A company that rents out and runs teaching and telepresence robots in schools and museums builds its own machines. It needs a low mobile robot base on four mecanum wheels, which drives forwards, sideways and round on the spot between visitors and carries interchangeable torsos. Its technicians service the robots on site with hand tools, so worn or failed parts must come off singly. The base works indoors on dry, hard floors, is now and then driven into a door frame, and must look finished.

A torso stands amid the roof on a foot 160 mm across, with six M6 screws on a 130 mm circle and its cables through a 50 mm hole. It is as wide as its foot and must not blind the base.

The company has a small machine shop and an assembly hall. Regional firms supply castings, welding, composites, rubber, sheet metal, printed, formed and moulded plastics, machining, coating and electronics.

| Need | Target or limit |
|---|---|
| Volume | 60 a year |
| Cost | 6,000 euros each, parts and labour; 20,000 euros for all tools |
| Payload on the roof | 20 kg, centre of mass up to 300 mm above its foot |
| Top speed | 0.65 m/s |
| Running time | 5 h at a mean 70 W, on 24 V |
| Size | 800 long, 650 wide, 350 mm high |
| Mass without torso | 35 kg, for two people to lift |
| Floor | 10 mm unevenness under one wheel, all four still touching; ramps of 1 in 12; 20 mm clear below |
| Sight ahead, torso fitted | anything 150 mm tall across its whole path, from 150 mm before the nose |
| Stopping from top speed | 0.5 m from first sight |
| Emergency stop | within reach on the base; cuts every drive, the torso's too; restart only by a deliberate reset |
| Battery change | 15 min, hand tools |

# The design

**1. What each wheel carries and pushes**

At the limits the robot weighs 35 + 20 = 55 kg, or 540 N. That is 135 N a wheel, and 270 N when it rests on two diagonal wheels. I use 270 N throughout.

The hardest push is starting up a ramp:
- slope, 540 / 12 = 45 N
- rolling, taken as 5% = 27 N
- acceleration at 1 m/s² = 55 N

The total of 127 N at a radius of 76 mm, over four wheels, is 2.4 N m each. A 24 V planetary gearmotor with 3 N m rated and 6 N m peak covers it. At 82 rpm a 152 mm wheel runs at 0.65 m/s.

The wheel's size follows from the floor clearance. Bearing block, axle beam and tray take 39 mm below the axle, so the tray's underside is 37 mm up. A 100 mm wheel would leave 11 mm.

**2. Four wheels on the floor, and a level lidar**

A mecanum base steers wrongly if one wheel lifts, so a rigid frame is out. Four sprung arms are the first alternative. To let a wheel drop 10 mm, each spring needs about 135 / 10 = 13.5 N/mm. Braking at 1 m/s² down a ramp, with the common centre of mass about 280 mm up, shifts 100 × 280 / 376 = 74 N between the axles, which pitches the body by about 0.8°. The roof lidar would pitch with it, and 10 m ahead its beam would sink by about 140 mm.

Instead the front axle is bolted down and the rear axle rocks ±1.5° about a lengthwise pivot. Across the 490 mm track that is 12.8 mm. The wheel's middle then rises 6.4 mm of the 10 mm free in its arch; at 3° it would rise 12.8 mm and strike, so rubber pads stop the rocker.

The pivot narrows the sideways support to 110 mm each side at mid-wheelbase, when the front wheel's contact lies 24 mm inside its middle. With a light base of 27 kg the common centre of mass lies about 310 mm up. The base then tips sideways only at 9.81 × 110 / 272 = 4.0 m/s², and on the worst diagonal at 9.81 × 95 / 263 = 3.5 m/s². Braking at 1 m/s² on a ramp takes 1.8.

Both axles use the same bent 3 mm channel. On the rear one, a milled yoke holds both pivot pins, so the bends have no part in the pivot's fit.

**3. Rollers held at both ends**

Each wheel has eight rollers at 45°. A roller must touch the floor up to 37.8 mm from its middle before the next takes over; its tread runs to 39 mm. Held from one central plate, a 6 mm axle would have a lever of about 33 mm: 270 × 33 / 21 = 420 MPa. Between two plates the lever from bearing to plate is under 3 mm. So each wheel has two plates on a hub. One screw frees the wheel, and two more let a roller out towards the rim.

**4. Keeping the wheel's weight off the gearbox**

The wheel's middle overhangs its outer bearing by 37.5 mm, and the contact wanders 24 mm to either side as the rollers take turns. With the peak side push that makes 270 N × 62 mm + 79 N × 76 mm = 23 N m of bending. In the gearbox's own 8 mm shaft this would be about 450 MPa, reversed every turn. A separate 15 mm shaft in two 6002 bearings sees 69 MPa, and a jaw coupling passes on torque only. The bearing block's nose reaches 13 mm into the hub to keep the overhang short.

Two 126 mm gearmotors lie end to end across the base. They set the track, and with it the width of 578 mm.

**5. A stack of plates under a loose skin**

The torso's weight goes from an 8 mm roof flange through four columns of 17 mm hexagon posts, with a 2 mm deck clamped halfway, into a 5 mm tray. With all 540 N at the posts, 73 mm inside the axles, the tray sags about 1.2 mm; a 3 mm one would sag over 5 mm. Aluminium keeps the stack within two people's lift. The 3.2 kg battery lies low in the middle, the four motor drivers on the tray ahead of it and to its right, the other boards on the deck.

The shell carries none of this. An injection mould for a body 688 mm long would by itself exceed the tool budget. One hollow forming tool for 8 mm ABS sheet, drawn down to about 3.3 mm, should not, though it is still to be quoted, and gives an exact outside. It asks for draft: 1.2° at the sides, 2.5° at the ends. Rubber strips behind chin and tail meet the tray after less than 1 mm, so a bump within 80 mm of the middle goes into the frame. A door frame that meets a corner puts up to 55 × 0.65² / 2 = 12 J into the shell and its glued bosses. That they hold isn't shown; the contact strip, still to be added round the base, must pass such a blow to the tray. Whether the base looks finished is to be judged on a first shell with that strip on.

**6. Seeing past the torso**

A lidar at the roof's rear, with its beam 295 mm up, sees over the shell. The torso, 218 mm ahead of it, hides 2 × asin(80 / 218) = 43°. Two corner scanners would see all round, but each needs a 270° slot, which would cut through the shell's corners. I keep the roof lidar and add a small scanner in the nose, 107.5 mm up. It looks through a 170 × 12 mm slot behind a dark polycarbonate band that passes infrared, about 68° each way. Infrared and ultrasonic sensors watch corners and sides.

**7. Stopping and supply**

A 24 V, 20 Ah pack holds 480 Wh. The stop button has two contacts, each breaking one of two relays in series on the motor rail; the computer stays on. The second relay latches off until the reset button is pressed. Dropped, it lays 1 ohm across the rail, which brakes the wheels without power.

The button stands in a niche of the roof's rear edge, inside the outline and under the lidar's beam.

**8. Cables and access**

The frame's harness is tied to the posts, with slack at the rear motors for the rocker. Most of the shell's leads run in twelve clamps, and all end in three plugs under the roof hatch. The hatch is split across the torso's seat, so both halves open with a torso in place. Wheels, rollers, drives, boards and sensors are screwed on and come off singly; band, skirt clips and trim are glued, and a trial must show that they can be cut off without harm to the shell.

Lifted by its skirt, the base would hang on six glued bosses. Two people lift it by a carrying bar instead, with the torso and the seat cover off. The bar, which isn't in the model yet, is 800 mm of 30 × 30 × 3 mm aluminium tube with a rubber grip at each end, and is kept with the technicians' tools. It lies crossways on two 20 mm spacers, 10 mm clear of the roof, and two M6 × 60 screws hold it in the roof flange's torso threads. At 35 kg each person bears 172 N, 280 mm outside the nearer screw: 48 N m, or 22 MPa in the tube.

**Making, at 60 a year**
- Shell: thermoformed, openings routed.
- Hatches, grille, sensor housings, wells, turret: printed PA12, most of it painted; no tools.
- Tray, deck, beams, straps: laser-cut 5052, bent where needed; accurate holes drilled in jigs.
- Blocks, yoke, lugs, motor plates: milled 6061.
- Wheel plates, hubs, roller cores, shafts, posts, pins: turned; the plates' slanted seats are then milled and reamed.
- Dark band, lidar window, light diffusers: cut from plastic sheet, the first two bent hot.
- Roller treads: TPU moulded on the cores; 1,920 a year justify a small mould.
- Carrying bar: sawn from aluminium tube and drilled; its spacers turned.
- Bought: gearmotors, couplings, bearings, battery, scanners, computer, sensors, switches.

**Assembly**
1. Build rollers, wheels and the four like drives.
2. Bolt the front axle to the tray; add the rear axle with its pivot lugs.
3. Fit the lower posts, driver boards, nose scanner, battery and straps.
4. Add the deck with its boards, the upper posts and the harness, then roof flange and lidar.
5. Key on the wheels, like hands on the diagonals.
6. Lower the dressed shell, fasten six screws from below, and plug it in through the hatch.
7. Level the lidar on its three studs; test stop, reset and all directions of travel.

**Check**

| Target | Verdict |
|---|---|
| Volume | met: no process here needs more than 60 a year |
| Cost | not costed; parts, labour and all tools must be quoted and added up before release; served by the formed shell, printed trim, four like drives and one beam for both axles |
| Payload | met by calculation: 69 MPa in the wheel shafts, or 69 × 2.5 = 173 MPa with the notch at the bearing's shoulder, against about 250 for C45 in reversed bending; tipping at about 3.5 m/s² in the worst direction, against 1.8 |
| Speed | met forwards, 0.65 m/s at 82 of the motors' 130 rpm; slower sideways, backwards and round on the spot, to suit the contact strip |
| Running time | met by calculation without the brakes, 480 / 70 = 6.9 h; to be checked that the four draw no more than 480 / 5 − 70 = 26 W, or 7 W once the pack has aged to 80% |
| Size | met as modelled, 694 × 578 × 303 mm; to be checked again with the contact strip |
| Mass | estimated 27 to 30 kg without brakes and contact strip, and 0.8 kg more with the carrying bar on; to be weighed with all three |
| Floor | missed in one point: without brakes the base creeps when stopped on a ramp; the rest met: 12.8 mm of rocking for 10; 2.4 N m on the ramp of 3 rated; 27.5 mm clear under the skirt clips for 20 |
| Sight ahead | to be tested; by geometry the 578 mm path is covered from 289 / tan 68° − 33 = 84 mm before the nose |
| Stopping | to be tested; 130 mm in 0.2 s of delay + 211 mm of braking = 341 mm |
| Emergency stop | met in function: either contact opens the rail that feeds the wheels and the torso's drives, and only the reset button closes it; the button cannot be seen from low in front, so a torso should carry a second, in series with it |
| Battery change | to be tested, with the base propped up to reach the shell's screws; the shell must come off first, and any torso before the base is lifted |

Trade-offs I accept, except where I name a change:
- There is no holding brake, so the base creeps on a ramp when stopped or switched off. A spring-applied brake pressing on each wheel's inner plate must hold 55 kg there, and tests must show that brakes and 1 ohm together do not tip the base at full speed; brakes behind the motors would take the width that the contact strip needs.
- Behind and beside it, objects lower than the roof beam are left to the short-range sensors. This stays open: tests must show that these and the contact strip find a visitor's foot on every side, or more sensors must go in.
- There is no contact switch in the skirt. A contact strip round the base must stop the wheels and run outside them, as they stand 289 − 265 = 24 mm proud of the skirt; it has (650 − 578) / 2 = 36 mm on each side, must unclip for a wheel change and leave the corner sensors free, and tests must find how fast the base may go sideways, backwards and round for the strip's give to take up the stop.
- There are no handles on the base itself: the carrying bar must be at hand, and a torso must come off before a lift.
- The base is not sealed against water or dust.
- The shell's leads have little length to spare at their plugs.

The model below still lacks the brakes and the contact strip, so the base neither holds on a ramp nor stops at a touch. I will not release it until both, and the carrying bar, are in.

design.py (build123d, millimetres) builds the pieces and their assembly, and ends with product, the parts list, where each made piece names the folder of its shop programs. Its other words: bodies: what moves as one, the first standing still; joins: how the copies of a body hold; joints: a tree, each at 0 in the pose drawn; stops: copies that meet at the end of a range; rolls: how it runs on the floor; cables: drawn only; order: each copy with the way it comes from, and how far; show: about six seconds of the product at work; along: threaded on before the wire is fixed; carries: the load of its use; yearly: how many are made in a year; spec: the ratings, loads, sizes and flows of such a product; drives: what moves each axis; tools: tool points with their payload; tolerances: datums, sizes and fits that matter, by piece. Part 1 of 4:

FILE: design.py
"""Mecanum base of an indoor teaching and telepresence robot. The nose points to -y, the robot's left to +x."""

import functools
import math

from build123d import *


# ---- Axes
WHEEL_D = 152
AXLE_Z = WHEEL_D / 2
AXLE_Y = 188  # half the wheelbase
WHEEL_X = 245  # half the track
WHEEL_TURN = 6.5
ROCK = 1.5  # the rear axle tilts so far each way
LIDAR_Y = 218
CORNERS = {"front right": (-1, -1), "front left": (1, -1), "rear right": (-1, 1), "rear left": (1, 1)}

# ---- Shell. The skirt's plan runs from the nose's middle: a flat, four arcs (radius, angle), and a hollow arc to the waist.
NOSE, NOSE_FLAT = 344, 85
PLAN = [(520, 6), (170, 24), (106, 45), (260, 35)]
SKIRT_Z, ROOF_Z, ROOF_R = 28, 288, 50
NOSE_DRAFT, SIDE_DRAFT = 2.5, 1.2
SHEET, WALL = 8, 3.3  # the ABS sheet before forming, and its mean after
SHOULDER = [(0, 157), (50, 158), (82, 163), (118, 187), (150, 204), (182, 210), (220, 204), (250, 189), (280, 169), (305, 157), (325, 155), (350, 155)]  # y, height
STEP, RISE, STEP_R = 5, 7, (6, 6)  # the shoulder's chamfer, and the radii at its foot and its top
ARCH_R = 86
CHIN = [(94, -25), (94, 13), (84, 24)]  # half of the low relief's face, from the skirt's edge
CHIN_H, CHIN_R, CHIN_BLEND = 4.5, 5, 6
GLUE = 0.15  # bond line under everything that is glued to the shell
PLAY = 0.3  # round a printed spigot in its cut-out
BAND_Z, BAND_H, BAND_T, BAND_FLAT, BAND_R = 107.5, 20, 2, 86, 1.5
BAND_BENDS, BAND_LAND = [(500, 6), (166, 24), (98, 17.5)], 2.5  # inner radius and angle from the nose's flat outward; the straight after each
CLIP_L, CLIP_H, CLIP_NOSE, CLIP_WALL = 11, 11, 4.5, 2.3
BOSS_RUN, BOSS_W, BOSS_D, BOSS_H, BOSS_SCREW = 116, 24, 21, 40, 14  # blocks that take the shell's screws
SKIRT_BUFFER = (160, 14, 4)  # rubber behind chin and tail, which passes a bump on to the tray's edge
HOUSE_X, HOUSE_Z, HOUSE_R, HOUSE_T, HOUSE_FLANGE = 190, 44, ARCH_R + 2, 2, 10  # a wheel house's back, foot and inside
HOUSE_NOTCH = (84, 122)  # wide and high: the axle rocks in it

# ---- Nose: heights are measured up the wall from the skirt's edge, depths out of it
GRILLE_W, GRILLE_V, GRILLE_PROUD = 304, (107, 152.5), 1.5
LAMP_W, LAMP_V, LAMP_DEEP = 224, (110, 150.4), 26  # the lamp box behind it
LAMP_ROOM_W, LAMP_PLATE_T = 208, 2
BROW_W, BROW_V = (232, 216), (122, 139, 151.5)  # the raised middle: wide at its root, narrow at its face
BAR_L, BAR_H, BAR_T, BAR_V = 208, 5.6, 3, (115, 132.3)
BEAM_L, BEAM_H, BEAM_V, BEAM_DEEP = 204, 11, 142.5, 15  # the upper, sunk light
BEAM_MOUTH = (220, 8, 145.3)
PRY_X, PRY_W = 140, 6
TAPE = (200, 5, 1.5)
CAMERA_Z, BEZEL_D, LENS_D, CAMERA_HOLES, CAMERA_DEEP = 209, 19, 15, 28, 19

# ---- Nose scanner: it looks out through the dark band, and covers what a torso hides from the roof's lidar
SCANNER_Y, SCAN_SLOT = -315, (2 * NOSE_FLAT, 12, 4)  # the slot in the wall behind the band: wide, high, corner radius
SCANNER_BASE, SCANNER_DOME, SCANNER_EYE, SCANNER_PLUG = (38.6, 21), (35.3, 33.5), 27, (10, 4, 5)  # across and high; its beam lies so far over its foot
SCANNER_HOLES, SCANNER_PEG_Y, SCANNER_PEG = 24, -10, (3, 3)  # two M3 in its foot, and two locating holes ahead of them
STAND_W, STAND_D, STAND_LEG, STAND_TOP, STAND_R = 68, 30, 12, 4, 3
STAND_SCREW_Y, STAND_PEG_Y, STAND_PEG = -7, 8, (6, 5)  # the pegs' holes in the tray

# ---- Sensor pods
POD_RUN, POD_Z, POD_FOOT, POD_FACE, POD_H = 171.5, 51.5, (58, 33), (46, 27), 2.2
POD_SPIGOT, POD_WINDOW, POD_SENSOR, POD_MOUTH = (46, 16), (31, 12), -1.5, 0.8
PANEL_Z, PANEL_SIZE, PANEL_R, PANEL_H = 193.7, (160, 51), 14, 4.6
PANEL_SPIGOT, PANEL_SLOT, PANEL_SLOT_AT, PANEL_SCOOP = (153, 30), (32, 9), (52, -5.5), 6
SONAR_D, SONAR_PITCH, SONAR_L, SONAR_V, SONAR_HOLES = 16, 26, 12, 3.5, (41, 16.5)
IR_HOLES, IR_EAR = 37, 12  # infrared range sensor: its ears lie so far behind its lenses

# ---- Roof
HATCH_W, HATCH_Y, HATCH_R, HATCH_T, HATCH_RIM, HATCH_GAP = 304, (-193, 135), 12, 2.5, 6, 0.5
HATCH_RIB, HATCH_RIB_END, HATCH_RING = (5, 8), 17, 10  # width and depth of its ribs, which are shallow so far from its edge; the rib round its hole
GRIP_AT, GRIP, GRIP_MOUTH = (114, -28), (36, 40, 14), (18, 30)  # a finger's pocket in the front half
LEDGE_L, LEDGE_REACH, LEDGE_BOND, LEDGE_T = 120, 16, 15, 5  # strips under the roof on which the hatch lies
LAND_W, LAND_T = LEDGE_BOND + 1, 2.2  # round the hatch the roof is routed to this thickness, measured from its outside
MAGNET, MAGNET_IN = (10, 3), 8.5  # so far from the opening's edge
SEAT_D, SEAT_SUNK = 170, 3.6
SEAT_RING, SEAT_TIP = 120, 2.6  # the cover stands on this ring, and its rim so far clear of the flange
TURRET_D, TURRET_CAP_D, TURRET_Z, TURRET_CAP, TURRET_WALL, TURRET_HOLE = 66, 69, (280, 303), 2, 3, 72
WINDOW_Z, WINDOW_ARC, WINDOW_T, TURRET_TURN = (286, 300), 100, 2, 188
EYE_D, EYE_TURN, EYE_Z = 7, 38, 295  # the openings for the lidar's laser and lens

# ---- Rear panel
REAR_Z, REAR_SIZE, REAR_T, REAR_HOLES, REAR_SUNK = 99, (150, 84), 2, (138, 72), 14  # so deep that switches and socket stay inside the skirt's line
WELL_FLANGE, WELL_WALL, WELL_ROOM, WELL_LEDGE, WELL_LUG = (168, 102, 2), 2.5, 0.5, 3, (11, 9)
WELL = [side + 2 * (WELL_ROOM + WELL_WALL) for side in REAR_SIZE]
RESET_AT, SWITCH_AT, SOCKET_AT, FAN_AT = (48, 16), (18, 16), (36, -18), (-34, 0)

# ---- Stop button: upright in a niche of the roof's rear edge, inside the robot's outline and under the lidar's beam
STOP_Y, STOP_Z = 305, 244
NICHE_W, NICHE_Y, NICHE_R, NICHE_WALL, NICHE_FLOOR, NICHE_LIP = 106, 270, 12, 3, 5, (8, 2)
NICHE_Z = STOP_Z - NICHE_FLOOR - GLUE  # the wall's routed edge, on which the floor stands

# ---- Wheel: along its axis, from its middle outward
ROLLERS, ROLLER_ANGLE, ROLLER_PITCH_R, ROLLER_L = 8, 45, 59, 80
CORE_D, CORE_BORE, CORE_BARE = 18, 13, 1
CORE_GROOVES, CORE_GROOVE = (-15, 15), (4, 0.6)  # they key the tread
PIN_D, PIN_PLAY, PIN_PROUD, PIN_THREAD = 6, 0.02, 0.15, 12  # the axle stands proud of both plates, so that its screws do not draw them together
ROLLER_BEARING = (6, 8.9, 15, 5)  # 696: bore, inner ring, outside, width
ROLLER_PLAY, CORE_SEAT = 0.15, ROLLER_BEARING[2] - 0.014  # play at each end; the middle of N7: the outer rings turn under the load
PLATE_D, PLATE_Z, PLATE_EDGE = 147, (30, 44), 1
RECESS_D, RECESS = 90, 2
RIB_D, RIB_H = (114, 141), 5  # a ring on the plate's inner face
POCKET_W, PAD_D, PAD_H = 34, 10, 1  # a roller's end lies in a pocket, and bears on a pad
SPOT_D, SPOT_AT = 14, 52  # the slanted seat of a roller's screw
HUB_RING, HUB_FLANGE, HUB_FLANGE_T, HUB_PCD = 46, 68, 10, 58
FLOAT_HOLE = 4.8  # M4, ISO 273 coarse: the inner plate's screws leave its clocking to the roller axles
HUB_MOUTH, HUB_BORE, HUB_ROOM, HUB_SEAT = 30, 28, 42, (-25, 10)
HUB_END, HUB_PLAY = PLATE_Z[1] - RECESS, 0.03
KEY_B, KEY_H, KEY_L, KEY_T1, KEY_T2 = 8, 7, 25, 4, 3.3  # DIN 6885 A
WASHER_D, WASHER_T = HUB_MOUTH - 0.1, 6

# ---- Drive: x from the robot's middle
MOTOR_X, MOTOR_PLATE_T, REGISTER_D, REGISTER, REGISTER_DEEP = 129, 4, 46, 2, 2.5
MOTOR_D, MOTOR_GEAR, MOTOR_CAN, MOTOR_ENCODER = 42, 46, 66, 14
MOTOR_SHAFT, MOTOR_SHAFT_L, MOTOR_BOSS, MOTOR_PCD = 8, 22, (25, 2.5), 35  # the IG-42 face: four M4
BLOCK_X, NOSE_X, NOSE_D = (133, 197), 216, 40
BLOCK_W, BLOCK_R, BLOCK_FOOT, BLOCK_BORE, BLOCK_SCREWS = 50, 2, 31, 28, 40
FOOT_X, FOOT_Y = (160, 188), 17
DOWEL_D, DOWEL_L, DOWEL_IN, DOWEL_HOLE, DOWEL_LOOSE = 4, 16, 8, 4.15, 4.3  # the loose holes take the front axle as a whole
KEYHOLE_X, KEYHOLE_W = (136.5, 166.5), 14  # a key reaches the coupling's set screws here, through beam and tray
WHEEL_BEARING, BEARING_X = (15, 20.4, 32, 9), (171, 203)  # 6002
JOURNAL_D = WHEEL_BEARING[0] + 0.006  # the middle of k6: the inner rings turn under the load
BORE_CLIP, SHAFT_CLIP = (33.7, 1.3), (14.3, 1.1)  # grooves of DIN 472 32 and DIN 471 15
COUPLING_D, COUPLING_X, COUPLING_HUB = 25, (136.5, 166.5), 10
STUB_D, JOURNAL_X, RELIEF_D, NECK_D, COLLAR_D, COLLAR_T = 12, 168.5, 14.8, 19, 33, 3
MOTOR_KEY, STUB_KEY = (3, 10, 1.8, 1.4), (4, 8, 2.5, 1.8)  # DIN 6885: side, length, depth in the shaft and in the hub
SPACER_D = (28, 31.8)
SLEEVE_D, SLEEVE_NOSE = (15.2, 20, 27.6), 1.5  # bore, ends, and the body that keeps it in line until the shaft is in

# ---- Frame
BEAM_T, BEAM_W, BEAM_DEPTH, BEAM_SLOT = 3, 72, 50, (48, 30)
TRAY_T = 5
TRAY_Z = AXLE_Z - BLOCK_FOOT - BEAM_T  # its top
TRAY = [(92, 334), (132, 334), (197, 278), (197, 96), (224, 70)]  # a quarter of its outline
TONGUE_Y = [side * (NOSE + out - WALL - SKIRT_BUFFER[2] - 1) for side, out in ((-1, CHIN_H), (1, 0))]  # its ends reach to the skirt's buffers
LUG_T, LUG_W, LUG_FOOT, LUG_R, LUG_SCREWS, LUG_DOWELS = 12, 100, 16, 14, 80, 52
YOKE, YOKE_SIDE, YOKE_LEG, YOKE_SCREWS = (84, 100, 8), 56, (30, 12), (68, 34)  # it straddles the rear beam and touches only its back
PIVOT_D, PIVOT_PRESS, PIVOT_SEAT, PIVOT_COLLAR, PIVOT_PLAY = 10, 0.03, 11, 2, 0.2
BUSH_D, BUSH_L, BUSH_FLANGE, BUSH_FLANGE_T = 12, 10, 18, 1
LUG_Y = YOKE[1] / 2 + PIVOT_COLLAR + PIVOT_PLAY + BUSH_FLANGE_T  # from the rear axle to a lug's inner face
BUFFER_X, BUFFER = 186, (12, 4)
POST_X, POST_Y, POST_AF, POST_L, POST_THREAD = 110, 115, 17, 113, 16
DECK_W, DECK_Y, DECK_T, GROMMET_AT, DRIVER_HOLE = 264, (-196, 160), 2, (0, 28), 12
DECK_Z = TRAY_Z + POST_L + DECK_T
FLANGE_T, FLANGE_D, FLANGE_PCD, FLANGE_BORE, FLANGE_ARM, FLANGE_TONGUE = 8, 160, 130, 50, 30, (72, 138)
FLANGE_Z = DECK_Z + POST_L + FLANGE_T
BRACKET_T, BRACKET_W, BRACKET_Y = 4, 76, (72, 250)
LEVEL_STUDS, LEVEL_L, NUT = [(0, 84), (-26, 128), (26, 128)], 40, (10, 5.2)  # the lidar is levelled on these three M6
LIDAR_Z, LIDAR_BASE, LIDAR_HEAD, LIDAR_HOLES = 250, (70, 28), (59.6, 22), 44
BATTERY, BATTERY_GLAND, BATTERY_LOOP = (181, 167, 77), 3, (80, 20, 2)
STRAP_T, STRAP_W, STRAP_X, STRAP_FOOT, STRAP_SCREW, STRAP_LIP, STRAP_GAP = 2, 30, 60, 104, 96, (60, 16), 0.7
FOAM, FOAM_SQUEEZE = (140, 26, 6), 2
GLOW, GLOW_LEAD, LEAD_HOLE = (190, 10, 3), 91, 6
VENT, VENT_PITCH, VENTS = (36, 8), 14, [(-55, -264, 4), (55, -264, 4), (-70, 280, 6), (70, 280, 6)]  # rows of slots: middle, and how many
GLOW_AT = [(0, -305, 0), (0, 305, 180), (-186, 0, 90), (186, 0, 90)]

# ---- Boards: size, pitch of the holes, and the middle of each
STANDOFF, TRAY_STANDOFF, BOARD_T = 8, 10, 1.6
BRIDGE, BRIDGE_HOLES = (64, 80), (56, 72)
BRIDGE_AT = [(-55, -264, 90), (55, -264, -90), (-146, 50, 180), (-146, -50, 180)]  # none on the left, where the pack slides out
BRIDGE_PLUGS = {"supply": (-9, 34), "signal": (9, 34), "motor": (0, -33)}
POWER, POWER_HOLES, POWER_AT = (170, 90), (160, 80), (0, -147)  # ahead of the roof flange, open to the hatch
FUSE_AT, FUSE_PEG = (-72.5, -12), (0.8, 2.4)  # the main fuse's holder: its peg lies so far off, and is so thick
POWER_PLUGS = {"battery": (-68, -32), "shell": (-52, 34), "converter": (-28, 36), "cyan": (66, 38), "control": (44, 4), "torso": (70, 15),
               "rear right": (11, -32), "rear left": (26, -32), "front right": (41, -32), "front left": (56, -32)}
CONTROL, CONTROL_HOLES, CONTROL_AT = (130, 96), (120, 86), (82, 0)
CONTROL_PLUGS = {"front right bridge": (-58, -26), "rear right bridge": (-58, -8), "power board": (-58, 20), "front left bridge": (58, -26), "rear left bridge": (58, -8),
                 "front right encoder": (-34, -41), "shell": (0, -39), "front left encoder": (34, -41),
                 "computer": (-29, 41), "rear right encoder": (-15, 41), "gyro": (0, 41), "rear left encoder": (15, 41), "supply": (40, 41)}
COMPUTER, COMPUTER_HOLES, COMPUTER_AT = (85, 56), (58, 49), (-72, 10)
CONVERTER, CONVERTER_HOLES, CONVERTER_AT = (58, 63, 22), 74, (0, 110)
GYRO, GYRO_HOLES, GYRO_AT = (22, 18), 15, (0, -22)

# ---- Metric screws: pitch, clearance hole, and the heads of ISO 7380
PITCH = {2.5: 0.45, 3: 0.5, 4: 0.7, 6: 1}
CLEAR = {3: 3.4, 4: 4.5, 6: 6.6}
BUTTON = {2.5: (4.7, 1.4), 3: (5.7, 1.65), 4: (7.6, 2.2), 6: (10.5, 3.3)}
SUNK = 2.24  # head of ISO 10642 over its thread
CLINCH = (5.4, 7.9, 2)  # M4: hole, body, height
STANDOFF_D = 4.2
LEAD, SLIP = 0.5, 0.05  # lead-in chamfer; play of a pilot

# ---- Catalogue parts
STOP_D, STOP_COLLAR, STOP_HEAD, STOP_RISE, STOP_TRAVEL = 22, (29.5, 11), (40, 19), 39, 5
STOP_NUT, STOP_PANEL, STOP_STEM, STOP_DEEP, STOP_BLOCK = (29, 6), 2, 13, 47, (10, 38)
RESET_D, RESET_RIM, RESET_CAP, RESET_DEEP, RESET_TRAVEL = 16, (18, 2), (12, 3.5), 20, 1.5
SWITCH_RIM, SWITCH_CUT, SWITCH_DEEP, SWITCH_TILT, SWITCH_TAB = (31, 25, 2.2), (28.5, 22), 17, 8, (0.8, 6.3, 9)
SOCKET_D, SOCKET_FRONT, SOCKET_BACK, SOCKET_PINS, SOCKET_NUT = 16, 11.5, 7.5, (7.6, 2, 4.5), (18, 2)
FAN_SIZE, FAN_T, FAN_PITCH, FAN_BORE, FAN_HUB, FAN_ARM, FAN_BLADES = 60, 15, 50, 57, 29, 2.4, 7
GROMMET_HOLE, GROMMET_BORE, GROMMET_LIP = 30, 24, (37, 2.2)
CLAMP_BASE, CLAMP_BORE, CLAMP_W, CLAMP_T, CLAMP_Z = 25, 16, 8, 1.5, 10.5

UP, DOWN = (Align.CENTER, Align.CENTER, Align.MIN), (Align.CENTER, Align.CENTER, Align.MAX)
FLIP = Rot(180, 0, 0)


# ======== Helpers

def sin(degrees):
    return math.sin(math.radians(degrees))


def cos(degrees):
    return math.cos(math.radians(degrees))


def grid(size, at=(0, 0)):
    """The corners of a rectangle."""
    return [(at[0] + i * size[0] / 2, at[1] + j * size[1] / 2) for j in (-1, 1) for i in (-1, 1)]


def circle(d, count, start=0):
    return [(d / 2 * cos(start + 360 * k / count), d / 2 * sin(start + 360 * k / count)) for k in range(count)]


def at(points, z, turn=Location()):
    return [Pos(x, y, z) * turn for x, y in points]


def turned(*profile):
    """The solid of an outline of (diameter, z) about the z axis."""
    with BuildPart() as part:
        with BuildSketch(Plane.XZ):
            Polygon(*[(d / 2, z) for d, z in profile], align=None)
        revolve(axis=Axis.Z)
    return part.part


def tapped(d, depth):
    """A blind tapped hole down from z = 0, drilled three pitches deeper."""
    core, floor = d - PITCH[d], -depth - 3 * PITCH[d]
    return turned((0, 0), (d, 0), (d, -depth), (core, -depth), (core, floor), (0, floor - 0.3 * core))


def reamed(d, depth):
    """A blind dowel hole down from z = 0, drilled a little deeper."""
    core, floor = d - 0.2, -depth - 1.5
    return turned((0, 0), (d, 0), (d, -depth), (core, -depth), (core, floor), (0, floor - 0.3 * core))


def sunk(d, depth):
    """A clearance hole down from z = 0, countersunk for ISO 10642."""
    return turned((0, 0), (SUNK * d, 0), (CLEAR[d], (CLEAR[d] - SUNK * d) / 2), (CLEAR[d], -depth), (0, -depth))


def bent(middle, t):
    """The section of a sheet along its middle line, bent at an inner radius of one thickness."""
    with BuildSketch() as section:
        with BuildLine():
            FilletPolyline(*middle, radius=1.5 * t)
        trace(line_width=t)
    return section.sketch


# ======== The skin, and places on it

@functools.cache
def arcs():
    """Each stretch of the plan's quarter: where it starts (run, x, y, heading), its radius (none on the flat) and its length."""
    out, run, x, y, heading = [(0, 0, -NOSE, 0, None, NOSE_FLAT)], NOSE_FLAT, NOSE_FLAT, -NOSE, 0
    for r, turn in PLAN + [(None, 90 - sum(turn for _, turn in PLAN))]:
        r = r or y / (cos(heading + turn) - cos(heading))
        out.append((run, x, y, heading, r, r * math.radians(turn)))
        run, x, y, heading = run + out[-1][5], x + r * (sin(heading + turn) - sin(heading)), y - r * (cos(heading + turn) - cos(heading)), heading + turn
    return out


def plan(run):
    """x, y and heading of the skirt's edge, so far along it from the nose's middle."""
    start, x, y, heading, r, _ = [a for a in arcs() if a[0] <= run][-1]
    if not r:
        return run, y, 0
    end = heading + math.degrees((run - start) / r)
    return x + r * (sin(end) - sin(heading)), y - r * (cos(end) - cos(heading)), end


def run_at(y):
    """How far along the skirt's edge it crosses y."""
    start, _, y0, heading, r, _ = [a for a in arcs() if a[2] <= y][-1]
    return start + r * math.radians(math.degrees(math.acos(cos(heading) - (y - y0) / r)) - heading)


def draft(heading):
    return SIDE_DRAFT + (NOSE_DRAFT - SIDE_DRAFT) * cos(heading) ** 2


def lean(heading, z):
    return (z - SKIRT_Z) * math.tan(math.radians(draft(heading)))


def on_wall(run, z, sx=1, sy=-1, inset=0):
    """A place on the wall, in the quarter sx, sy: x along it, y up it, z out of it."""
    x, y, heading = plan(run)
    out, d = Vector(sx * sin(heading), sy * cos(heading), 0), inset + lean(heading, z)
    return Location(Plane(Vector(sx * x, -sy * y, z) - out * d, Vector(-out.Y, out.X, 0), out * cos(draft(heading)) + Vector(0, 0, sin(draft(heading)))))


def shoulder_z(y):
    """The height of the shoulder: a smooth curve through its table."""
    k = next(k for k in range(len(SHOULDER)) if abs(y) <= SHOULDER[k + 1][0])
    (y0, z0), (y1, z1) = SHOULDER[k:k + 2]
    s0, s1 = ((SHOULDER[i + 1][1] - SHOULDER[i - 1][1]) / (SHOULDER[i + 1][0] - SHOULDER[i - 1][0]) if 0 < i < len(SHOULDER) - 2 else 0 for i in (k, k + 1))
    t = (abs(y) - y0) / (y1 - y0)
    return z0 + (z1 - z0) * t * t * (3 - 2 * t) + (y1 - y0) * t * (1 - t) * ((1 - t) * s0 - t * s1)


def ring(height, inset):
    """A line right round the shell, at a height or at a height that goes with y."""
    quarter = [plan(a[0] + a[5] * k / count) for a in arcs() for count in [round(a[5] / 24)] for k in range(count)] + [plan(WAIST)]
    half = quarter + [(x, -y, 180 - heading) for x, y, heading in quarter[-2::-1]]
    whole, points, along = [(-x, y, -heading) for x, y, heading in half[:0:-1]] + half[:-1], [], [0]
    for (x, y, heading), after in zip(whole, whole[1:] + whole[:1]):
        z = height(y) if callable(height) else height
        d = inset + lean(heading, z)
        points.append((x - d * sin(heading), y + d * cos(heading), z))
        along.append(along[-1] + math.dist((x, y), after[:2]))
    return Wire([Edge.make_spline(points, periodic=True, parameters=along)])


@functools.cache
def skin(inset=0, foot=SKIRT_Z):
    """The outer body, or the body so far inside it: lower wall, shoulder, upper wall, round edge, roof."""
    slope, (low, high), r = math.degrees(math.atan2(STEP, RISE)), STEP_R, ROOF_R - inset
    tangent = math.tan(math.radians(slope / 2))
    knee = [ring(lambda y: shoulder_z(y) - low * tangent + (low - inset) * sin(a), low - (low - inset) * cos(a)) for a in (0, slope / 2, slope)]
    cove = [ring(lambda y: shoulder_z(y) + RISE + high * tangent - (high + inset) * sin(a), STEP - high + (high + inset) * cos(a)) for a in (slope, slope / 2, 0)]
    edge = [ring(ROOF_Z - ROOF_R + r * sin(a), STEP + ROOF_R - r * cos(a)) for a in range(0, 91, 15)]
    skirt = ring(foot, inset)
    bands = [[skirt, knee[0]], knee, [knee[-1], cove[0]], cove, [cove[-1], edge[0]], edge]
    return Solid(Shell([Face(skirt), Face(edge[-1]), *[face for band in bands for face in Shell.make_loft(band, ruled=len(band) == 2).faces()]]))


WAIST = arcs()[-1][0] + arcs()[-1][5]
FACES = {"front": on_wall(0, SKIRT_Z), "rear": on_wall(0, SKIRT_Z, sy=1), "left": on_wall(WAIST, SKIRT_Z), "right": on_wall(WAIST, SKIRT_Z, sx=-1)}
PODS = [on_wall(POD_RUN, POD_Z, sx, sy) for sx, sy in CORNERS.values()]
PANELS = [on_wall(WAIST, PANEL_Z, sx, inset=STEP) for sx in (-1, 1)]
CAMERA = on_wall(0, CAMERA_Z, inset=STEP)
REAR, STOP = on_wall(0, REAR_Z, sy=1), Pos(0, STOP_Y, STOP_Z) * Rot(0, 0, 90)
BOSSES = [on_wall(BOSS_RUN, TRAY_Z, sx, sy, WALL + GLUE) for sx, sy in CORNERS.values()] + [on_wall(WAIST, TRAY_Z, sx, inset=WALL + GLUE) for sx in (-1, 1)]
BOSSES = [Location(Plane(p.origin, p.x_dir, (0, 0, 1))) for p in map(Plane, BOSSES)]  # upright, y into the shell
WAIST_R = -arcs()[-1][4] + STEP + lean(90, PANEL_Z)  # the hollow that a side panel lies in
POD_R = PLAN[1][0] - lean(plan(POD_RUN)[2], POD_Z)
PANEL_SENSORS = [Pos(0, PANEL_SLOT_AT[1], WAIST_R) * Rot(0, side * math.degrees(PANEL_SLOT_AT[0] / WAIST_R), 0) * Pos(0, 0, 0.5 - WAIST_R) for side in (-1, 1)]


def seen(face, place):
    """Where a place lies in one of the shell's faces."""
    at = (FACES[face].inverse() * place).position
    return at.X, at.Y


def chin(inset, foot):
    """The low relief in the nose, with flanks at 45 degrees."""
    with BuildPart() as relief:
        for down in (0, 10):
            with BuildSketch(Plane(FACES["front"]).offset(CHIN_H - inset - down)) as outline:
                Polygon(*CHIN, *[(-x, y) for x, y in CHIN[::-1]], align=None)
                offset(amount=down - inset * math.tan(math.radians(22.5)), kind=Kind.INTERSECTION)
                fillet(outline.vertices().filter_by(lambda v: v.Y > 0), 6 + down)
        loft()
        fillet(relief.faces().sort_by(Axis.Y)[0].edges(), CHIN_R - inset)
        split(bisect_by=Plane.XY.offset(foot))
    return relief.part


def formed(inset, foot):
    """The body with its relief, blended in."""
    with BuildPart() as body:
        add(skin(inset, foot))
        add(chin(inset, foot))
        wall = max((f for f in body.faces() if f.bounding_box().min.Z < foot + 1 and f.bounding_box().max.Z > BAND_Z), key=lambda f: f.area)
        fillet([e for e in wall.edges() if e.bounding_box().max.Y < 20 - NOSE and foot + 1 < e.center().Z < BAND_Z and abs(e.center().X) < BOSS_RUN], CHIN_BLEND + inset)
    return body.part


def hatch_outline(grow=0):
    with BuildSketch() as outline:
        with Locations((0, sum(HATCH_Y) / 2)):
            RectangleRounded(HATCH_W + 2 * grow, HATCH_Y[1] - HATCH_Y[0] + 2 * grow, max(HATCH_R + grow, HATCH_T))
    return outline.sketch


def niche_outline(grow=0):
    """From above; it runs out through the tail."""
    with BuildSketch() as outline:
        with Locations((0, NICHE_Y - grow)):
            RectangleRounded(NICHE_W + 2 * grow, NOSE - NICHE_Y + 2 * NICHE_R, NICHE_R + grow, align=(Align.CENTER, Align.MIN))
    return outline.sketch


def openings(face):
    """What is routed out of one face of the shell."""
    with BuildSketch() as cuts:
        if face == "roof":
            add(hatch_outline())
            with Locations((0, LIDAR_Y)):
                Circle(TURRET_HOLE / 2)
        if face in ("front", "rear"):
            with Locations(*[seen(face, pod) for pod in (PODS[:2] if face == "front" else PODS[2:])]):
                RectangleRounded(POD_SPIGOT[0] + 3, POD_SPIGOT[1] + 2 * PLAY, 3.5)
        if face == "front":
            with Locations((0, sum(LAMP_V) / 2)):
                RectangleRounded(LAMP_W + 2 * PLAY, LAMP_V[1] - LAMP_V[0] + 2 * PLAY, 3.5)
            with Locations(seen(face, CAMERA)):
                Circle(BEZEL_D / 2 + PLAY)
            with Locations(seen(face, on_wall(0, BAND_Z))):  # behind the band
                RectangleRounded(*SCAN_SLOT)
        if face == "rear":
            with Locations(seen(face, REAR)):
                RectangleRounded(WELL[0] + 2 * PLAY, WELL[1] + 2 * PLAY, 6)
        if face in ("left", "right"):
            with Locations(seen(face, PANELS[face == "left"])):
                RectangleRounded(PANEL_SPIGOT[0] + 2 * PLAY, PANEL_SPIGOT[1] + 2 * PLAY, 4)
            with Locations((-AXLE_Y, AXLE_Z - SKIRT_Z), (AXLE_Y, AXLE_Z - SKIRT_Z)):
                Circle(ARCH_R)
                Rectangle(2 * ARCH_R, AXLE_Z - 10, align=(Align.CENTER, Align.MAX))
    return cuts.sketch


# ======== Shell and trim

def make_shell():
    with BuildPart() as shell:
        add(formed(0, SKIRT_Z))
        add(formed(WALL, SKIRT_Z - 10), mode=Mode.SUBTRACT)
        for face in ("left", "right", "rear", "front"):
            for opening in openings(face).faces():
                extrude(FACES[face] * Pos(0, 0, -25) * opening, amount=65, mode=Mode.SUBTRACT)
        extrude(Pos(0, 0, ROOF_Z) * openings("roof"), amount=2 * WALL, both=True, mode=Mode.SUBTRACT)
        extrude(Pos(0, 0, ROOF_Z - LAND_T) * hatch_outline(LAND_W), amount=-WALL, mode=Mode.SUBTRACT)
        extrude(Pos(0, 0, NICHE_Z) * niche_outline(PLAY), amount=2 * ROOF_R, mode=Mode.SUBTRACT)
    return shell.part


def tail_edge(out):
    """The body round the middle of the roof's rear edge, grown by so much."""
    r, knee = ROOF_R + out, ROOF_Z - ROOF_R
    edge = [(NOSE - STEP - ROOF_R + r * cos(a) - lean(0, knee + r * sin(a)), knee + r * sin(a)) for a in range(0, 91, 15)]
    with BuildPart() as body:
        with BuildSketch(Plane.YZ):
            with BuildLine():
                Spline(*edge)
                Polyline(edge[-1], (LIDAR_Y, knee + r), (LIDAR_Y, knee - ROOF_R), (NOSE - STEP + out - lean(0, knee - ROOF_R), knee - ROOF_R), edge[0])
            make_face()
        extrude(amount=NOSE_FLAT, both=True)
    return body.part


def make_stop_well():
    """In the product's frame. Its floor stands on the tail's wall, which takes a palm's blow edgewise; its lip lies on the shell's outside."""
    (wide, thick), low = NICHE_LIP, STOP_Z - NICHE_FLOOR
    with BuildPart() as well:
        with BuildSketch(Plane.XZ.offset(-NICHE_Y)):
            with Locations((0, low - wide)):
                RectangleRounded(NICHE_W + 2 * wide, ROOF_Z - thick - low + wide, wide / 2, align=(Align.CENTER, Align.MIN))
        extrude(amount=NICHE_Y - NOSE)
        add(tail_edge(GLUE), mode=Mode.SUBTRACT)
        extrude(Pos(0, 0, low) * niche_outline(), amount=ROOF_Z - low)
        add(tail_edge(GLUE + thick), mode=Mode.INTERSECT)
        extrude(Pos(0, 0, STOP_Z) * niche_outline(-NICHE_WALL), amount=ROOF_R, mode=Mode.SUBTRACT)
        with Locations(STOP):
            Cylinder(STOP_D / 2 + 0.15, 4 * NICHE_FLOOR, mode=Mode.SUBTRACT)  # 22.3, IEC 60947-5-1
    return well.part


def house_outline(r):
    """Seen along the front axle."""
    with BuildSketch(Plane.YZ) as outline:
        with Locations((-AXLE_Y, AXLE_Z)):
            SlotCenterPoint((0, -r), (0, 0), 2 * r)
        with Locations((-AXLE_Y, HOUSE_Z)):
            Rectangle(4 * r, 2 * r, align=(Align.CENTER, Align.MIN), mode=Mode.INTERSECT)
    return outline.sketch


@functools.cache
def make_wheel_house(hand):
    """In the product's frame, over the front wheel of this hand. It parts the wheel from the bay, and its flange is glued round the arch."""
    back, (wide, high) = Pos(HOUSE_X, 0, 0), HOUSE_NOTCH
    with BuildPart() as house:
        extrude(back * house_outline(HOUSE_R + HOUSE_FLANGE), amount=ARCH_R, dir=(1, 0, 0))
        add(skin(WALL + GLUE + HOUSE_T), mode=Mode.SUBTRACT)
        extrude(back * house_outline(HOUSE_R + HOUSE_T), amount=ARCH_R, dir=(1, 0, 0))
        add(skin(WALL + GLUE), mode=Mode.INTERSECT)
        extrude(Pos(HOUSE_T, 0, 0) * back * house_outline(HOUSE_R), amount=ARCH_R, dir=(1, 0, 0), mode=Mode.SUBTRACT)
        with BuildSketch(Plane.YZ.offset(HOUSE_X)):
            with Locations((-AXLE_Y, 0)):
                RectangleRounded(wide, 2 * high, 4)
        extrude(amount=2 * HOUSE_T, both=True, mode=Mode.SUBTRACT)
        if hand < 0:
            mirror(about=Plane.YZ, mode=Mode.REPLACE)
    return house.part


def make_skirt_buffer():
    with BuildPart() as buffer:
        with BuildSketch():
            RectangleRounded(*SKIRT_BUFFER[:2], 2)
        extrude(amount=-SKIRT_BUFFER[2])
    return buffer.part


def make_band():
    """The nose scanner looks through it: black polycarbonate that passes infrared. It leans with the wall, and its edges are level; z = 0 is its middle, y = 0 its back at the nose."""
    with BuildPart() as band:
        with BuildSketch(Plane.XY.rotated((-NOSE_DRAFT, 0, 0))):
            with BuildLine():
                path = Line((0, -BAND_T / 2), (BAND_FLAT, -BAND_T / 2))
                for r, turn in BAND_BENDS:
                    path = JernArc(path @ 1, path % 1, r + BAND_T / 2, turn)
                    path = Line(path @ 1, path @ 1 + (path % 1) * BAND_LAND)
            trace(line_width=BAND_T)
            mirror(about=Plane.YZ)
        extrude(amount=BAND_H, both=True)
        Box(2 * NOSE, NOSE, BAND_H, mode=Mode.INTERSECT)
        fillet([edge for edge in band.edges() if abs(edge.length - BAND_T) < 0.01 and abs(edge.center().X) > (path @ 1).X - BAND_T / 4], BAND_R)
    return band.part


def make_skirt_clip():
    """Guards a corner of a wheel arch; x = 0 is the arch's edge, z = 0 the wall's middle."""
    gap = WALL + 0.2
    with BuildPart() as clip:
        with Locations((CLIP_L / 2 - CLIP_NOSE, 0, 0)):
            Box(CLIP_L + 2, CLIP_H, gap + 2 * CLIP_WALL)
        fillet(clip.edges().filter_by(Axis.Z), 1.5)
        with BuildSketch(Plane.XZ):
            with Locations((CLIP_L - 1, 0)):
                RectangleRounded(2 * CLIP_L, gap, 0.6)
        extrude(amount=CLIP_H, both=True, mode=Mode.SUBTRACT)
    return clip.part


def boss(lean, r):
    """Its back follows the wall's draft and its radius, which is negative in the waist's hollow."""
    back = BOSS_H * math.tan(math.radians(lean))
    with BuildPart() as block:
        with BuildSketch(Plane.YZ):
            Polygon((-2, 0), (BOSS_D, 0), (BOSS_D, BOSS_H / 3), (back + 4, BOSS_H), (-2, BOSS_H), align=None)
        extrude(amount=BOSS_W / 2, both=True)
        with Locations(Rot(-lean, 0, 0) * Pos(0, r, 0)):
            Cylinder(abs(r), 4 * BOSS_H, mode=Mode.INTERSECT if r > 0 else Mode.SUBTRACT)
        with Locations((0, BOSS_SCREW, 0)):
            Cylinder(2.5, 11, align=UP, mode=Mode.SUBTRACT)  # heat-set insert M4
    return block.part


def make_shell_boss():
    return boss(NOSE_DRAFT, PLAN[0][0] - WALL)


def make_waist_boss():
    return boss(SIDE_DRAFT, arcs()[-1][4] - WALL)


def make_grille():
    """In the front face's frame. It lies on the wall and follows its shoulder; the lamp box goes through."""
    here = FACES["front"].inverse()
    with BuildPart() as relief:  # it clears the formed radii
        with Locations((0, shoulder_z(NOSE) + RISE / 2 - SKIRT_Z)):
            Box(GRILLE_W + 8, 2.4 * RISE, 2 * LAMP_DEEP + 8)
        add(here * skin(-2 * PLAY), mode=Mode.INTERSECT)
    with BuildPart() as wall:
        with Locations((0, sum(GRILLE_V) / 2)):
            Box(GRILLE_W + 10, GRILLE_V[1] - GRILLE_V[0] + 10, 2 * LAMP_DEEP + 10)
        add(here * skin(-GLUE), mode=Mode.INTERSECT)
        add(relief.part)
        with BuildSketch():
            with Locations((0, sum(LAMP_V) / 2)):
                RectangleRounded(LAMP_W, LAMP_V[1] - LAMP_V[0], 3.5)
        extrude(amount=2 * LAMP_DEEP, both=True, mode=Mode.SUBTRACT)
    with BuildPart() as grille:
        with BuildSketch():
            with Locations((0, sum(GRILLE_V) / 2)):
                RectangleRounded(GRILLE_W, GRILLE_V[1] - GRILLE_V[0], 4)
        extrude(amount=LAMP_DEEP, both=True)
        add(here * skin(-GRILLE_PROUD), mode=Mode.INTERSECT)
        for width, top, out in zip(BROW_W, BROW_V[:0:-1], (0.5 - STEP, GRILLE_PROUD + 0.1)):
            with BuildSketch(Plane.XY.offset(out)):
                with Locations((0, (LAMP_V[0] + top) / 2)):
                    RectangleRounded(width, top - LAMP_V[0], 2)
        loft()
        add(wall.part, mode=Mode.SUBTRACT)
        with BuildSketch(Plane.XY.offset(GRILLE_PROUD + 0.1)):  # the sunk upper light
            with Locations((0, BEAM_MOUTH[2])):
                RectangleRounded(*BEAM_MOUTH[:2], 1.5)
        with BuildSketch(Plane.XY.offset(-BEAM_DEEP)):
            with Locations((0, BEAM_V)):
                RectangleRounded(BEAM_L - 4, BEAM_H - 2, 1.5)
        loft(mode=Mode.SUBTRACT)
        with Locations((0, BEAM_V, -BEAM_DEEP)):
            Box(BEAM_L + PLAY, BEAM_H + PLAY, LAMP_DEEP, align=DOWN, mode=Mode.SUBTRACT)
        with BuildSketch(Plane.XY.offset(GRILLE_PROUD - BAR_T - GLUE)):  # seats of the two light bars
            with Locations(*[(0, v) for v in BAR_V]):
                SlotOverall(BAR_L + PLAY, BAR_H + PLAY)
        extrude(amount=2 * BAR_T, mode=Mode.SUBTRACT)
        with BuildSketch():
            with Locations(*[(0, v) for v in BAR_V]):
                SlotOverall(BAR_L - 4, BAR_H - 2)
        extrude(amount=-LAMP_DEEP, mode=Mode.SUBTRACT)
        with Locations((0, (BAR_V[0] + BAR_V[1]) / 2, -4)):
            Box(LAMP_ROOM_W, BAR_V[1] - BAR_V[0] + BAR_H + 0.6, LAMP_DEEP, align=DOWN, mode=Mode.SUBTRACT)
        with Locations(*[Pos(x, y, -LAMP_DEEP) for x, y in LAMP_SCREWS]):
            Cylinder(1.15, 10, align=UP, mode=Mode.SUBTRACT)
        for side in (-1, 1):  # notches for a prying tool
            with Locations(here * on_wall(PRY_X, SKIRT_Z + GRILLE_V[1], side, inset=STEP - GRILLE_PROUD)):
                Box(PRY_W, 6, 1, mode=Mode.SUBTRACT)
    return grille.part


LAMP_SCREWS = [(side * (LAMP_W + LAMP_ROOM_W) / 4, sum(LAMP_V) / 2) for side in (-1, 1)]
LAMP_LEADS = [(4 - TAPE[0] / 2, v) for v in (*BAR_V, BEAM_V)]


def make_light_bar():
    with BuildPart() as bar:
        with BuildSketch():
            SlotOverall(BAR_L, BAR_H)
        extrude(amount=BAR_T)
    return bar.part


def make_beam_diffuser():
    with BuildPart() as pane:
        with BuildSketch():
            RectangleRounded(BEAM_L, BEAM_H, 1)
        extrude(amount=BAR_T)
    return pane.part


def make_lamp_plate():
    with BuildPart() as plate:
        with BuildSketch():
            with Locations((0, sum(LAMP_V) / 2)):
                RectangleRounded(LAMP_W + 4, LAMP_V[1] - LAMP_V[0], 3.5)
            with Locations(*LAMP_SCREWS):
                Circle(CLEAR[3] / 2, mode=Mode.SUBTRACT)
            with Locations(*LAMP_LEADS):
                Circle(LEAD_HOLE / 2, mode=Mode.SUBTRACT)
        extrude(amount=LAMP_PLATE_T)
    return plate.part


def posts(points, d, pilot, foot, top):
    """Posts for tapping screws, which come from below."""
    with BuildPart() as part:
        with Locations(*[(x, y, foot) for x, y in points]):
            Cylinder(d / 2, top - foot, align=UP)
    with BuildPart() as holes:
        with Locations(*[(x, y, foot) for x, y in points]):
            Cylinder(pilot / 2, 4 * pilot, align=UP)
    return part.part, holes.part


IR_SCREWS = [(-IR_HOLES / 2, 0), (IR_HOLES / 2, 0)]
SONAR_SCREWS = grid(SONAR_HOLES, (0, SONAR_V))[::3]
CAMERA_SCREWS = grid((CAMERA_HOLES, CAMERA_HOLES))


def make_camera_bezel():
    post, pilot = posts(CAMERA_SCREWS, 5, 1.8, -CAMERA_DEEP, -WALL - 1)
    with BuildPart() as bezel:
        add(turned((0, 1), (BEZEL_D - 1, 1), (BEZEL_D, 0.5), (BEZEL_D, -WALL - 1), (0, -WALL - 1)))
        with BuildSketch(Plane.XY.offset(-WALL - GLUE)):  # glued to the wall's inside
            RectangleRounded(CAMERA_HOLES + 10, CAMERA_HOLES + 10, 5)
        extrude(amount=-2.5)
        add(post)
        add(pilot, mode=Mode.SUBTRACT)
        add(turned((0, 1), (LENS_D + PLAY, 1), (LENS_D + PLAY, -0.6), (LENS_D - 3, -0.6), (LENS_D - 3, -2), (LENS_D, -2), (LENS_D, -10), (0, -10)), mode=Mode.SUBTRACT)
    return bezel.part

def make_corner_pod():
    post, pilot = posts(IR_SCREWS, 7, 2.3, POD_SENSOR - IR_EAR, 0)
    with BuildPart() as pod:
        for size, out, r in ((POD_FOOT, -2, 5), (POD_FACE, POD_H, 3)):
            with BuildSketch(Plane.XY.offset(out)):
                RectangleRounded(*size, r)
        loft()
        with BuildSketch(Plane.XY.offset(-2)):
            RectangleRounded(*POD_FOOT, 5)
        extrude(amount=-3)
        with Locations(Pos(0, 0, -POD_R) * Rot(90, 0, 0)):
            Cylinder(POD_R + GLUE, 2 * POD_FOOT[1], mode=Mode.SUBTRACT)
        with BuildSketch(Plane.XY.offset(1)):
            RectangleRounded(*POD_SPIGOT, 3.5)
        extrude(amount=-6)
        add(post)
        add(pilot, mode=Mode.SUBTRACT)
        with BuildSketch():
            RectangleRounded(*POD_WINDOW, 2)
        extrude(amount=6, both=True, mode=Mode.SUBTRACT)
        with BuildSketch(Plane.XY.offset(POD_H - POD_MOUTH)):  # the step round its window
            RectangleRounded(*[side + 2 * POD_MOUTH for side in POD_WINDOW], 2 + POD_MOUTH)
        extrude(amount=POD_H, mode=Mode.SUBTRACT)
    return pod.part


def hollow(outline, low, high):
    """A pad that lies in the waist's hollow, between two heights over the wall."""
    with BuildPart() as pad:
        with Locations(Pos(0, 0, WAIST_R) * Rot(90, 0, 0)):
            Cylinder(WAIST_R - low, 2 * PANEL_SIZE[1])
            Cylinder(WAIST_R - high, 2 * PANEL_SIZE[1], mode=Mode.SUBTRACT)
        with BuildSketch():
            RectangleRounded(*outline)
        extrude(amount=30, both=True, mode=Mode.INTERSECT)
    return pad.part


def make_side_panel():
    ir_post, ir_pilot = posts(IR_SCREWS, 7, 2.3, -IR_EAR, 2)
    sonar_post, sonar_pilot = posts(SONAR_SCREWS, 4.6, 1.8, PANEL_H - SONAR_L, 1)
    with BuildPart() as panel:
        add(hollow((*PANEL_SIZE, PANEL_R), GLUE, PANEL_H))
        fillet(panel.faces().sort_by(SortBy.AREA)[-2:].sort_by(Axis.Z)[-1].edges(), 3.5)
        add(hollow((*PANEL_SPIGOT, 4), -WALL - 1, 1))
        add(sonar_post)
        add(sonar_pilot, mode=Mode.SUBTRACT)
        with Locations((-SONAR_PITCH / 2, SONAR_V), (SONAR_PITCH / 2, SONAR_V)):
            Cylinder(SONAR_D / 2 + 0.4, 2 * SONAR_L, mode=Mode.SUBTRACT)
        for side, place in zip((1, -1), PANEL_SENSORS):
            add(place * ir_post)
            add(place * ir_pilot, mode=Mode.SUBTRACT)
            with BuildSketch(Plane(place)):
                RectangleRounded(*PANEL_SLOT, 2)
            extrude(amount=7, both=True, mode=Mode.SUBTRACT)
            for out, more in ((1, 0), (PANEL_H + 1, PANEL_SCOOP * 4 / 3)):  # the slot runs out in a scoop
                with BuildSketch(Plane(place).offset(out)):
                    with Locations((side * (PANEL_SLOT[0] / 4 + more / 2 - 0.5), 0)):
                        RectangleRounded(PANEL_SLOT[0] / 2 + more, PANEL_SLOT[1] - 0.6, 2)
            loft(mode=Mode.SUBTRACT)
    return panel.part


POSTS = grid((2 * POST_X, 2 * POST_Y))


LEDGES = [Pos(0, HATCH_Y[0], ROOF_Z), *[Pos(side * HATCH_W / 2, y / 2, ROOF_Z) * Rot(0, 0, 90 * side) for y in HATCH_Y for side in (-1, 1)]]
MAGNETS = [tuple((ledge * Pos(0, MAGNET_IN)).position)[:2] for ledge in LEDGES]


def hatch_half(side):
    """z = 0 is its top. The hatch is parted across its round hole, so that each half comes off with a torso in place."""
    with BuildSketch() as ribs:
        Circle(SEAT_D / 2 + HATCH_RING)
        Rectangle(2 * HATCH_W, 2 * HATCH_RIB[0] + HATCH_GAP)
        with GridLocations(POST_X / 2, 0, 5, 1):
            Rectangle(HATCH_RIB[0], 2 * HATCH_W)
        with GridLocations(0, POST_Y / 2, 1, 7):
            Rectangle(2 * HATCH_W, HATCH_RIB[0])
        with Locations(*MAGNETS):
            Circle(MAGNET[0] / 2 + 2)
    with BuildPart() as hatch:
        extrude(hatch_outline(-HATCH_GAP), amount=-HATCH_RIM)
        extrude(hatch_outline(-HATCH_GAP - HATCH_RIB_END), amount=-HATCH_RIB[1])
        extrude(Pos(0, 0, -HATCH_T) * (hatch_outline(-HATCH_GAP - HATCH_T) - ribs.sketch), amount=-HATCH_RIB[1], mode=Mode.SUBTRACT)
        Cylinder(SEAT_D / 2, 4 * HATCH_RIM, mode=Mode.SUBTRACT)
        with Locations(*at(MAGNETS, -HATCH_RIM)):
            Cylinder(MAGNET[0] / 2 + 0.1, MAGNET[1], align=UP, mode=Mode.SUBTRACT)
        with BuildSketch():  # a fingertip goes in at the mouth and hooks under the skin
            with Locations(GRIP_AT):
                RectangleRounded(*GRIP[:2], 6)
        extrude(amount=-GRIP[2])
        with BuildSketch(Plane.XY.offset(-HATCH_T)):
            with Locations(GRIP_AT):
                RectangleRounded(GRIP[0] - 2 * HATCH_T, GRIP[1] - 2 * HATCH_T, 6 - HATCH_T)
        extrude(amount=2 * HATCH_T - GRIP[2], mode=Mode.SUBTRACT)
        with BuildSketch():
            with Locations((GRIP_AT[0] + (GRIP[0] - GRIP_MOUTH[0]) / 2 - HATCH_T - 1, GRIP_AT[1])):
                RectangleRounded(*GRIP_MOUTH, 6)
        extrude(amount=-HATCH_T, mode=Mode.SUBTRACT)
        split(bisect_by=Plane((0, side * HATCH_GAP / 2, 0), z_dir=(0, side, 0)))
    return hatch.part


def make_roof_hatch():
    """The front half, over the fuses and the pack's plug."""
    return hatch_half(-1)


def make_rear_hatch():
    return hatch_half(1)


def make_hatch_ledge():
    """Along x; y = 0 is the opening's edge, z = 0 the roof's top. It is glued to the routed land, so the hatch lies flush whatever the formed wall's thickness."""
    bond, seat = -LAND_T - GLUE, -HATCH_RIM
    with BuildPart() as ledge:
        with BuildSketch(Plane.YZ):
            Polygon((-LEDGE_BOND, bond), (-LEDGE_BOND, seat - LEDGE_T), (LEDGE_REACH, seat - LEDGE_T), (LEDGE_REACH, seat), (0, seat), (0, bond), align=None)
        extrude(amount=LEDGE_L / 2, both=True)
        with Locations((0, MAGNET_IN, seat)):
            Cylinder(MAGNET[0] / 2 + 0.1, MAGNET[1], align=DOWN, mode=Mode.SUBTRACT)
    return ledge.part


def make_seat_cover():
    """It closes the seat for a torso."""
    top, d = ROOF_Z - SEAT_SUNK - FLANGE_Z, SEAT_D - 2 * HATCH_GAP
    with BuildPart() as cover:
        add(turned((0, top), (d - 2 * LEAD, top), (d, top - LEAD), (d, SEAT_TIP), (d - 5, SEAT_TIP), (d - 5, top - HATCH_T), (0, top - HATCH_T)))
        add(turned((SEAT_RING - 6, top - 1), (SEAT_RING, top - 1), (SEAT_RING, 0), (SEAT_RING - 6, 0)))
        with Locations((0, 0, 1)):
            with PolarLocations((SEAT_RING + FLANGE_BORE) / 4 - 1, 6):
                Box((SEAT_RING - FLANGE_BORE) / 2 - 1, 2, top - 2, align=UP)
        spigot = FLANGE_BORE - 2 * PLAY
        add(turned((spigot - 4, top - 1), (spigot + 4, top - 1), (spigot + 4, 0), (spigot, 0), (spigot, -5), (spigot - 2, -6), (spigot - 4, -6)))
    return cover.part


def sector(d, width, arc, z0, z1):
    """A part of a ring, with its middle on +x."""
    with BuildPart() as part:
        with BuildSketch(Plane.XZ.rotated((0, 0, -arc / 2))):
            Polygon((d / 2 - width, z0), (d / 2, z0), (d / 2, z1), (d / 2 - width, z1), align=None)
        revolve(axis=Axis.Z, revolution_arc=arc)
    return part.part


def eyes(z):
    """Where laser and lens look out, seen from a piece whose foot lies at the height z."""
    return [Rot(0, 0, side * EYE_TURN) * Pos(LIDAR_HEAD[0] / 2, 0, EYE_Z - z) * Rot(0, 90, 0) for side in (-1, 1)]


def make_lidar_turret():
    high, inside, (z0, z1) = TURRET_Z[1] - TURRET_Z[0], TURRET_D - 2 * TURRET_WALL, (z - TURRET_Z[0] for z in WINDOW_Z)
    with BuildPart() as turret:
        add(turned((0, high), (TURRET_CAP_D - 2, high), (TURRET_CAP_D, high - 1), (TURRET_CAP_D, high - TURRET_CAP), (TURRET_D, high - TURRET_CAP),
                   (TURRET_D, 0), (inside + 1, 0), (inside, LEAD), (inside, high - TURRET_CAP), (0, high - TURRET_CAP)))
        add(sector(TURRET_D + 1, WINDOW_T + 0.5 + GLUE, WINDOW_ARC + 0.6, z0 - GLUE, z1 + GLUE), mode=Mode.SUBTRACT)
        add(sector(TURRET_D, 2 * TURRET_WALL, WINDOW_ARC - 8, z0 + 2, z1 - 1), mode=Mode.SUBTRACT)
    return turret.part


def make_lidar_window():
    with BuildPart() as window:
        add(sector(TURRET_D, WINDOW_T, WINDOW_ARC, 0, WINDOW_Z[1] - WINDOW_Z[0]))
        with Locations(*eyes(WINDOW_Z[0])):  # open: a curved pane would bend the two beams
            Cylinder(EYE_D / 2, 4 * TURRET_WALL, mode=Mode.SUBTRACT)
    return window.part


FAN_SCREWS = grid((FAN_PITCH, FAN_PITCH), FAN_AT)


def make_rear_well():
    """z = 0 is the wall's outside."""
    seat, (lug, lug_h) = -REAR_SUNK - REAR_T, WELL_LUG
    with BuildPart() as well:
        with BuildSketch(Plane.XY.offset(GLUE)):
            RectangleRounded(*WELL_FLANGE[:2], 10)
        extrude(amount=WELL_FLANGE[2])
        chamfer(well.edges().group_by(Axis.Z)[-1], 1)
        with BuildSketch(Plane.XY.offset(GLUE)):
            RectangleRounded(*WELL, 6)
        extrude(amount=seat - lug_h - GLUE)
        with BuildSketch(Plane.XY.offset(seat)):
            RectangleRounded(*[side - 2 * WELL_WALL for side in WELL], 6 - WELL_WALL)
        extrude(amount=2 * REAR_SUNK, mode=Mode.SUBTRACT)
        with BuildSketch(Plane.XY.offset(seat)):
            Rectangle(*[side - 2 * (WELL_WALL + WELL_LEDGE) for side in WELL])
            with Locations(*grid(REAR_HOLES)):
                RectangleRounded(lug, lug, 2.5, mode=Mode.SUBTRACT)
            with Locations(*grid(REAR_HOLES)):
                Circle(2.5)  # heat-set insert M4
        extrude(amount=-lug_h, mode=Mode.SUBTRACT)
    return well.part


def make_rear_panel():
    with BuildPart() as panel:
        with BuildSketch():
            RectangleRounded(*REAR_SIZE, 3)
            with Locations(*grid(REAR_HOLES), *FAN_SCREWS):
                Circle(CLEAR[4] / 2, mode=Mode.SUBTRACT)
            with Locations(RESET_AT):
                Circle(RESET_D / 2 + 0.1, mode=Mode.SUBTRACT)  # 16.2, IEC 60947-5-1
            with Locations(SOCKET_AT):
                Circle(SOCKET_D / 2 + 0.1, mode=Mode.SUBTRACT)  # GX16
            with Locations(SWITCH_AT):
                Rectangle(SWITCH_CUT[0] + 0.2, SWITCH_CUT[1], mode=Mode.SUBTRACT)
            for v in range(-24, 25, 8):  # vent slots, too narrow for a finger
                with Locations((FAN_AT[0], FAN_AT[1] + v)):
                    SlotOverall(round(2 * math.sqrt((FAN_BORE / 2) ** 2 - v * v)), 5, mode=Mode.SUBTRACT)
        extrude(amount=REAR_T)
    return panel.part


# ======== Wheel

def roller_at(k, hand):
    """A roller's place in its wheel; z runs along it toward the outer plate."""
    return Rot(0, 0, 360 * k / ROLLERS) * Pos(ROLLER_PITCH_R, 0, 0) * Rot(-ROLLER_ANGLE * hand, 0, 0)


def barrel(contact):
    """Radius and place along a roller that touch the floor when the wheel has turned by this angle."""
    gap = WHEEL_D / 2 - ROLLER_PITCH_R / cos(contact)
    return gap * math.sqrt(1 - (sin(contact) * sin(ROLLER_ANGLE)) ** 2), ROLLER_PITCH_R * sin(contact) / cos(contact) / sin(ROLLER_ANGLE) + gap * sin(contact) * sin(ROLLER_ANGLE)


def pocket_outline():
    """Round a roller's end; open to the rim, where the roller comes in."""
    with BuildSketch() as outline:
        SlotCenterPoint((POCKET_W / 2, 0), (0, 0), POCKET_W)
    return outline.sketch


def make_wheel_plate(hand, outside=True):
    """In the wheel's frame. The inner plate, which is turned over about x, has plain holes in place of the countersunk ones."""
    (inner, outer), seat = PLATE_Z, ROLLER_L / 2 + ROLLER_PLAY
    with BuildPart() as plate:
        add(turned((HUB_RING + 2 * LEAD, inner), (RIB_D[0] - 2 * RIB_H, inner), (RIB_D[0], inner - RIB_H), (RIB_D[1], inner - RIB_H), (PLATE_D, inner),
                   (PLATE_D, outer - PLATE_EDGE), (PLATE_D - 2 * PLATE_EDGE, outer), (RECESS_D + RECESS, outer), (RECESS_D - RECESS, HUB_END), (HUB_RING, HUB_END), (HUB_RING, inner + LEAD)))
        with Locations(*[(x, y, HUB_END) for x, y in circle(HUB_PCD, ROLLERS)]):
            if outside:
                add(sunk(4, 2 * (HUB_END - inner)), mode=Mode.SUBTRACT)
            else:
                Cylinder(FLOAT_HOLE / 2, 2 * (HUB_END - inner), align=DOWN, mode=Mode.SUBTRACT)
        for k in range(ROLLERS):
            place = roller_at(k, hand)
            extrude(place * Pos(0, 0, seat + PAD_H) * pocket_outline(), amount=-POCKET_W, mode=Mode.SUBTRACT)
            with Locations(place * Pos(0, 0, seat)):
                add(turned((0, 0), (PAD_D - 2 * LEAD, 0), (PAD_D, LEAD), (PAD_D, 2 * PAD_H), (0, 2 * PAD_H)))
                Cylinder(PIN_D / 2, SPOT_AT, mode=Mode.SUBTRACT)  # reamed for the roller's axle
            with Locations(place * Pos(0, 0, SPOT_AT)):
                Cylinder(SPOT_D / 2, POCKET_W, align=UP, mode=Mode.SUBTRACT)
    return plate.part


def hub_outline():
    ring, seat, back = HUB_RING - SLIP, PLATE_Z[0], PLATE_Z[0] - HUB_FLANGE_T
    return [(ring - 2 * LEAD, HUB_END), (ring, HUB_END - LEAD), (ring, seat), (HUB_FLANGE, seat), (HUB_FLANGE, back), (HUB_RING, back)]


def make_wheel_hub():
    with BuildPart() as hub:
        add(turned(*hub_outline(), *[(d, -z) for d, z in hub_outline()[::-1]], (HUB_ROOM, -HUB_END), (HUB_ROOM, HUB_SEAT[0]), (HUB_BORE + 2 * LEAD, HUB_SEAT[0]),
                   (HUB_BORE, HUB_SEAT[0] + LEAD), (HUB_BORE, HUB_SEAT[1]), (HUB_MOUTH, HUB_SEAT[1]), (HUB_MOUTH, HUB_END - LEAD), (HUB_MOUTH + 2 * LEAD, HUB_END)))
        with PolarLocations(HUB_PCD / 2, ROLLERS):
            Cylinder(2, 2 * HUB_END, mode=Mode.SUBTRACT)  # M4 through both flanges
        Box(KEY_B, HUB_BORE / 2 + KEY_T2, 3 * HUB_END, align=(Align.CENTER, Align.MAX, Align.CENTER), mode=Mode.SUBTRACT)  # keyway, DIN 6885
    return hub.part


CORE_SHOULDER, PIN_END = ROLLER_L / 2 - ROLLER_BEARING[3], SPOT_AT + PIN_PROUD


def make_roller_core():
    end, seat, d = ROLLER_L / 2, CORE_SHOULDER, CORE_SEAT
    half = [(CORE_BORE, seat), (d, seat), (d, end - 0.3), (d + 0.6, end), (CORE_D, end)]
    with BuildPart() as core:
        add(turned(*half, *[(d, -z) for d, z in half[::-1]]))
        for z in CORE_GROOVES:
            add(sector(CORE_D + 2, CORE_GROOVE[1] + 1, 360, z - CORE_GROOVE[0] / 2, z + CORE_GROOVE[0] / 2), mode=Mode.SUBTRACT)
    return core.part
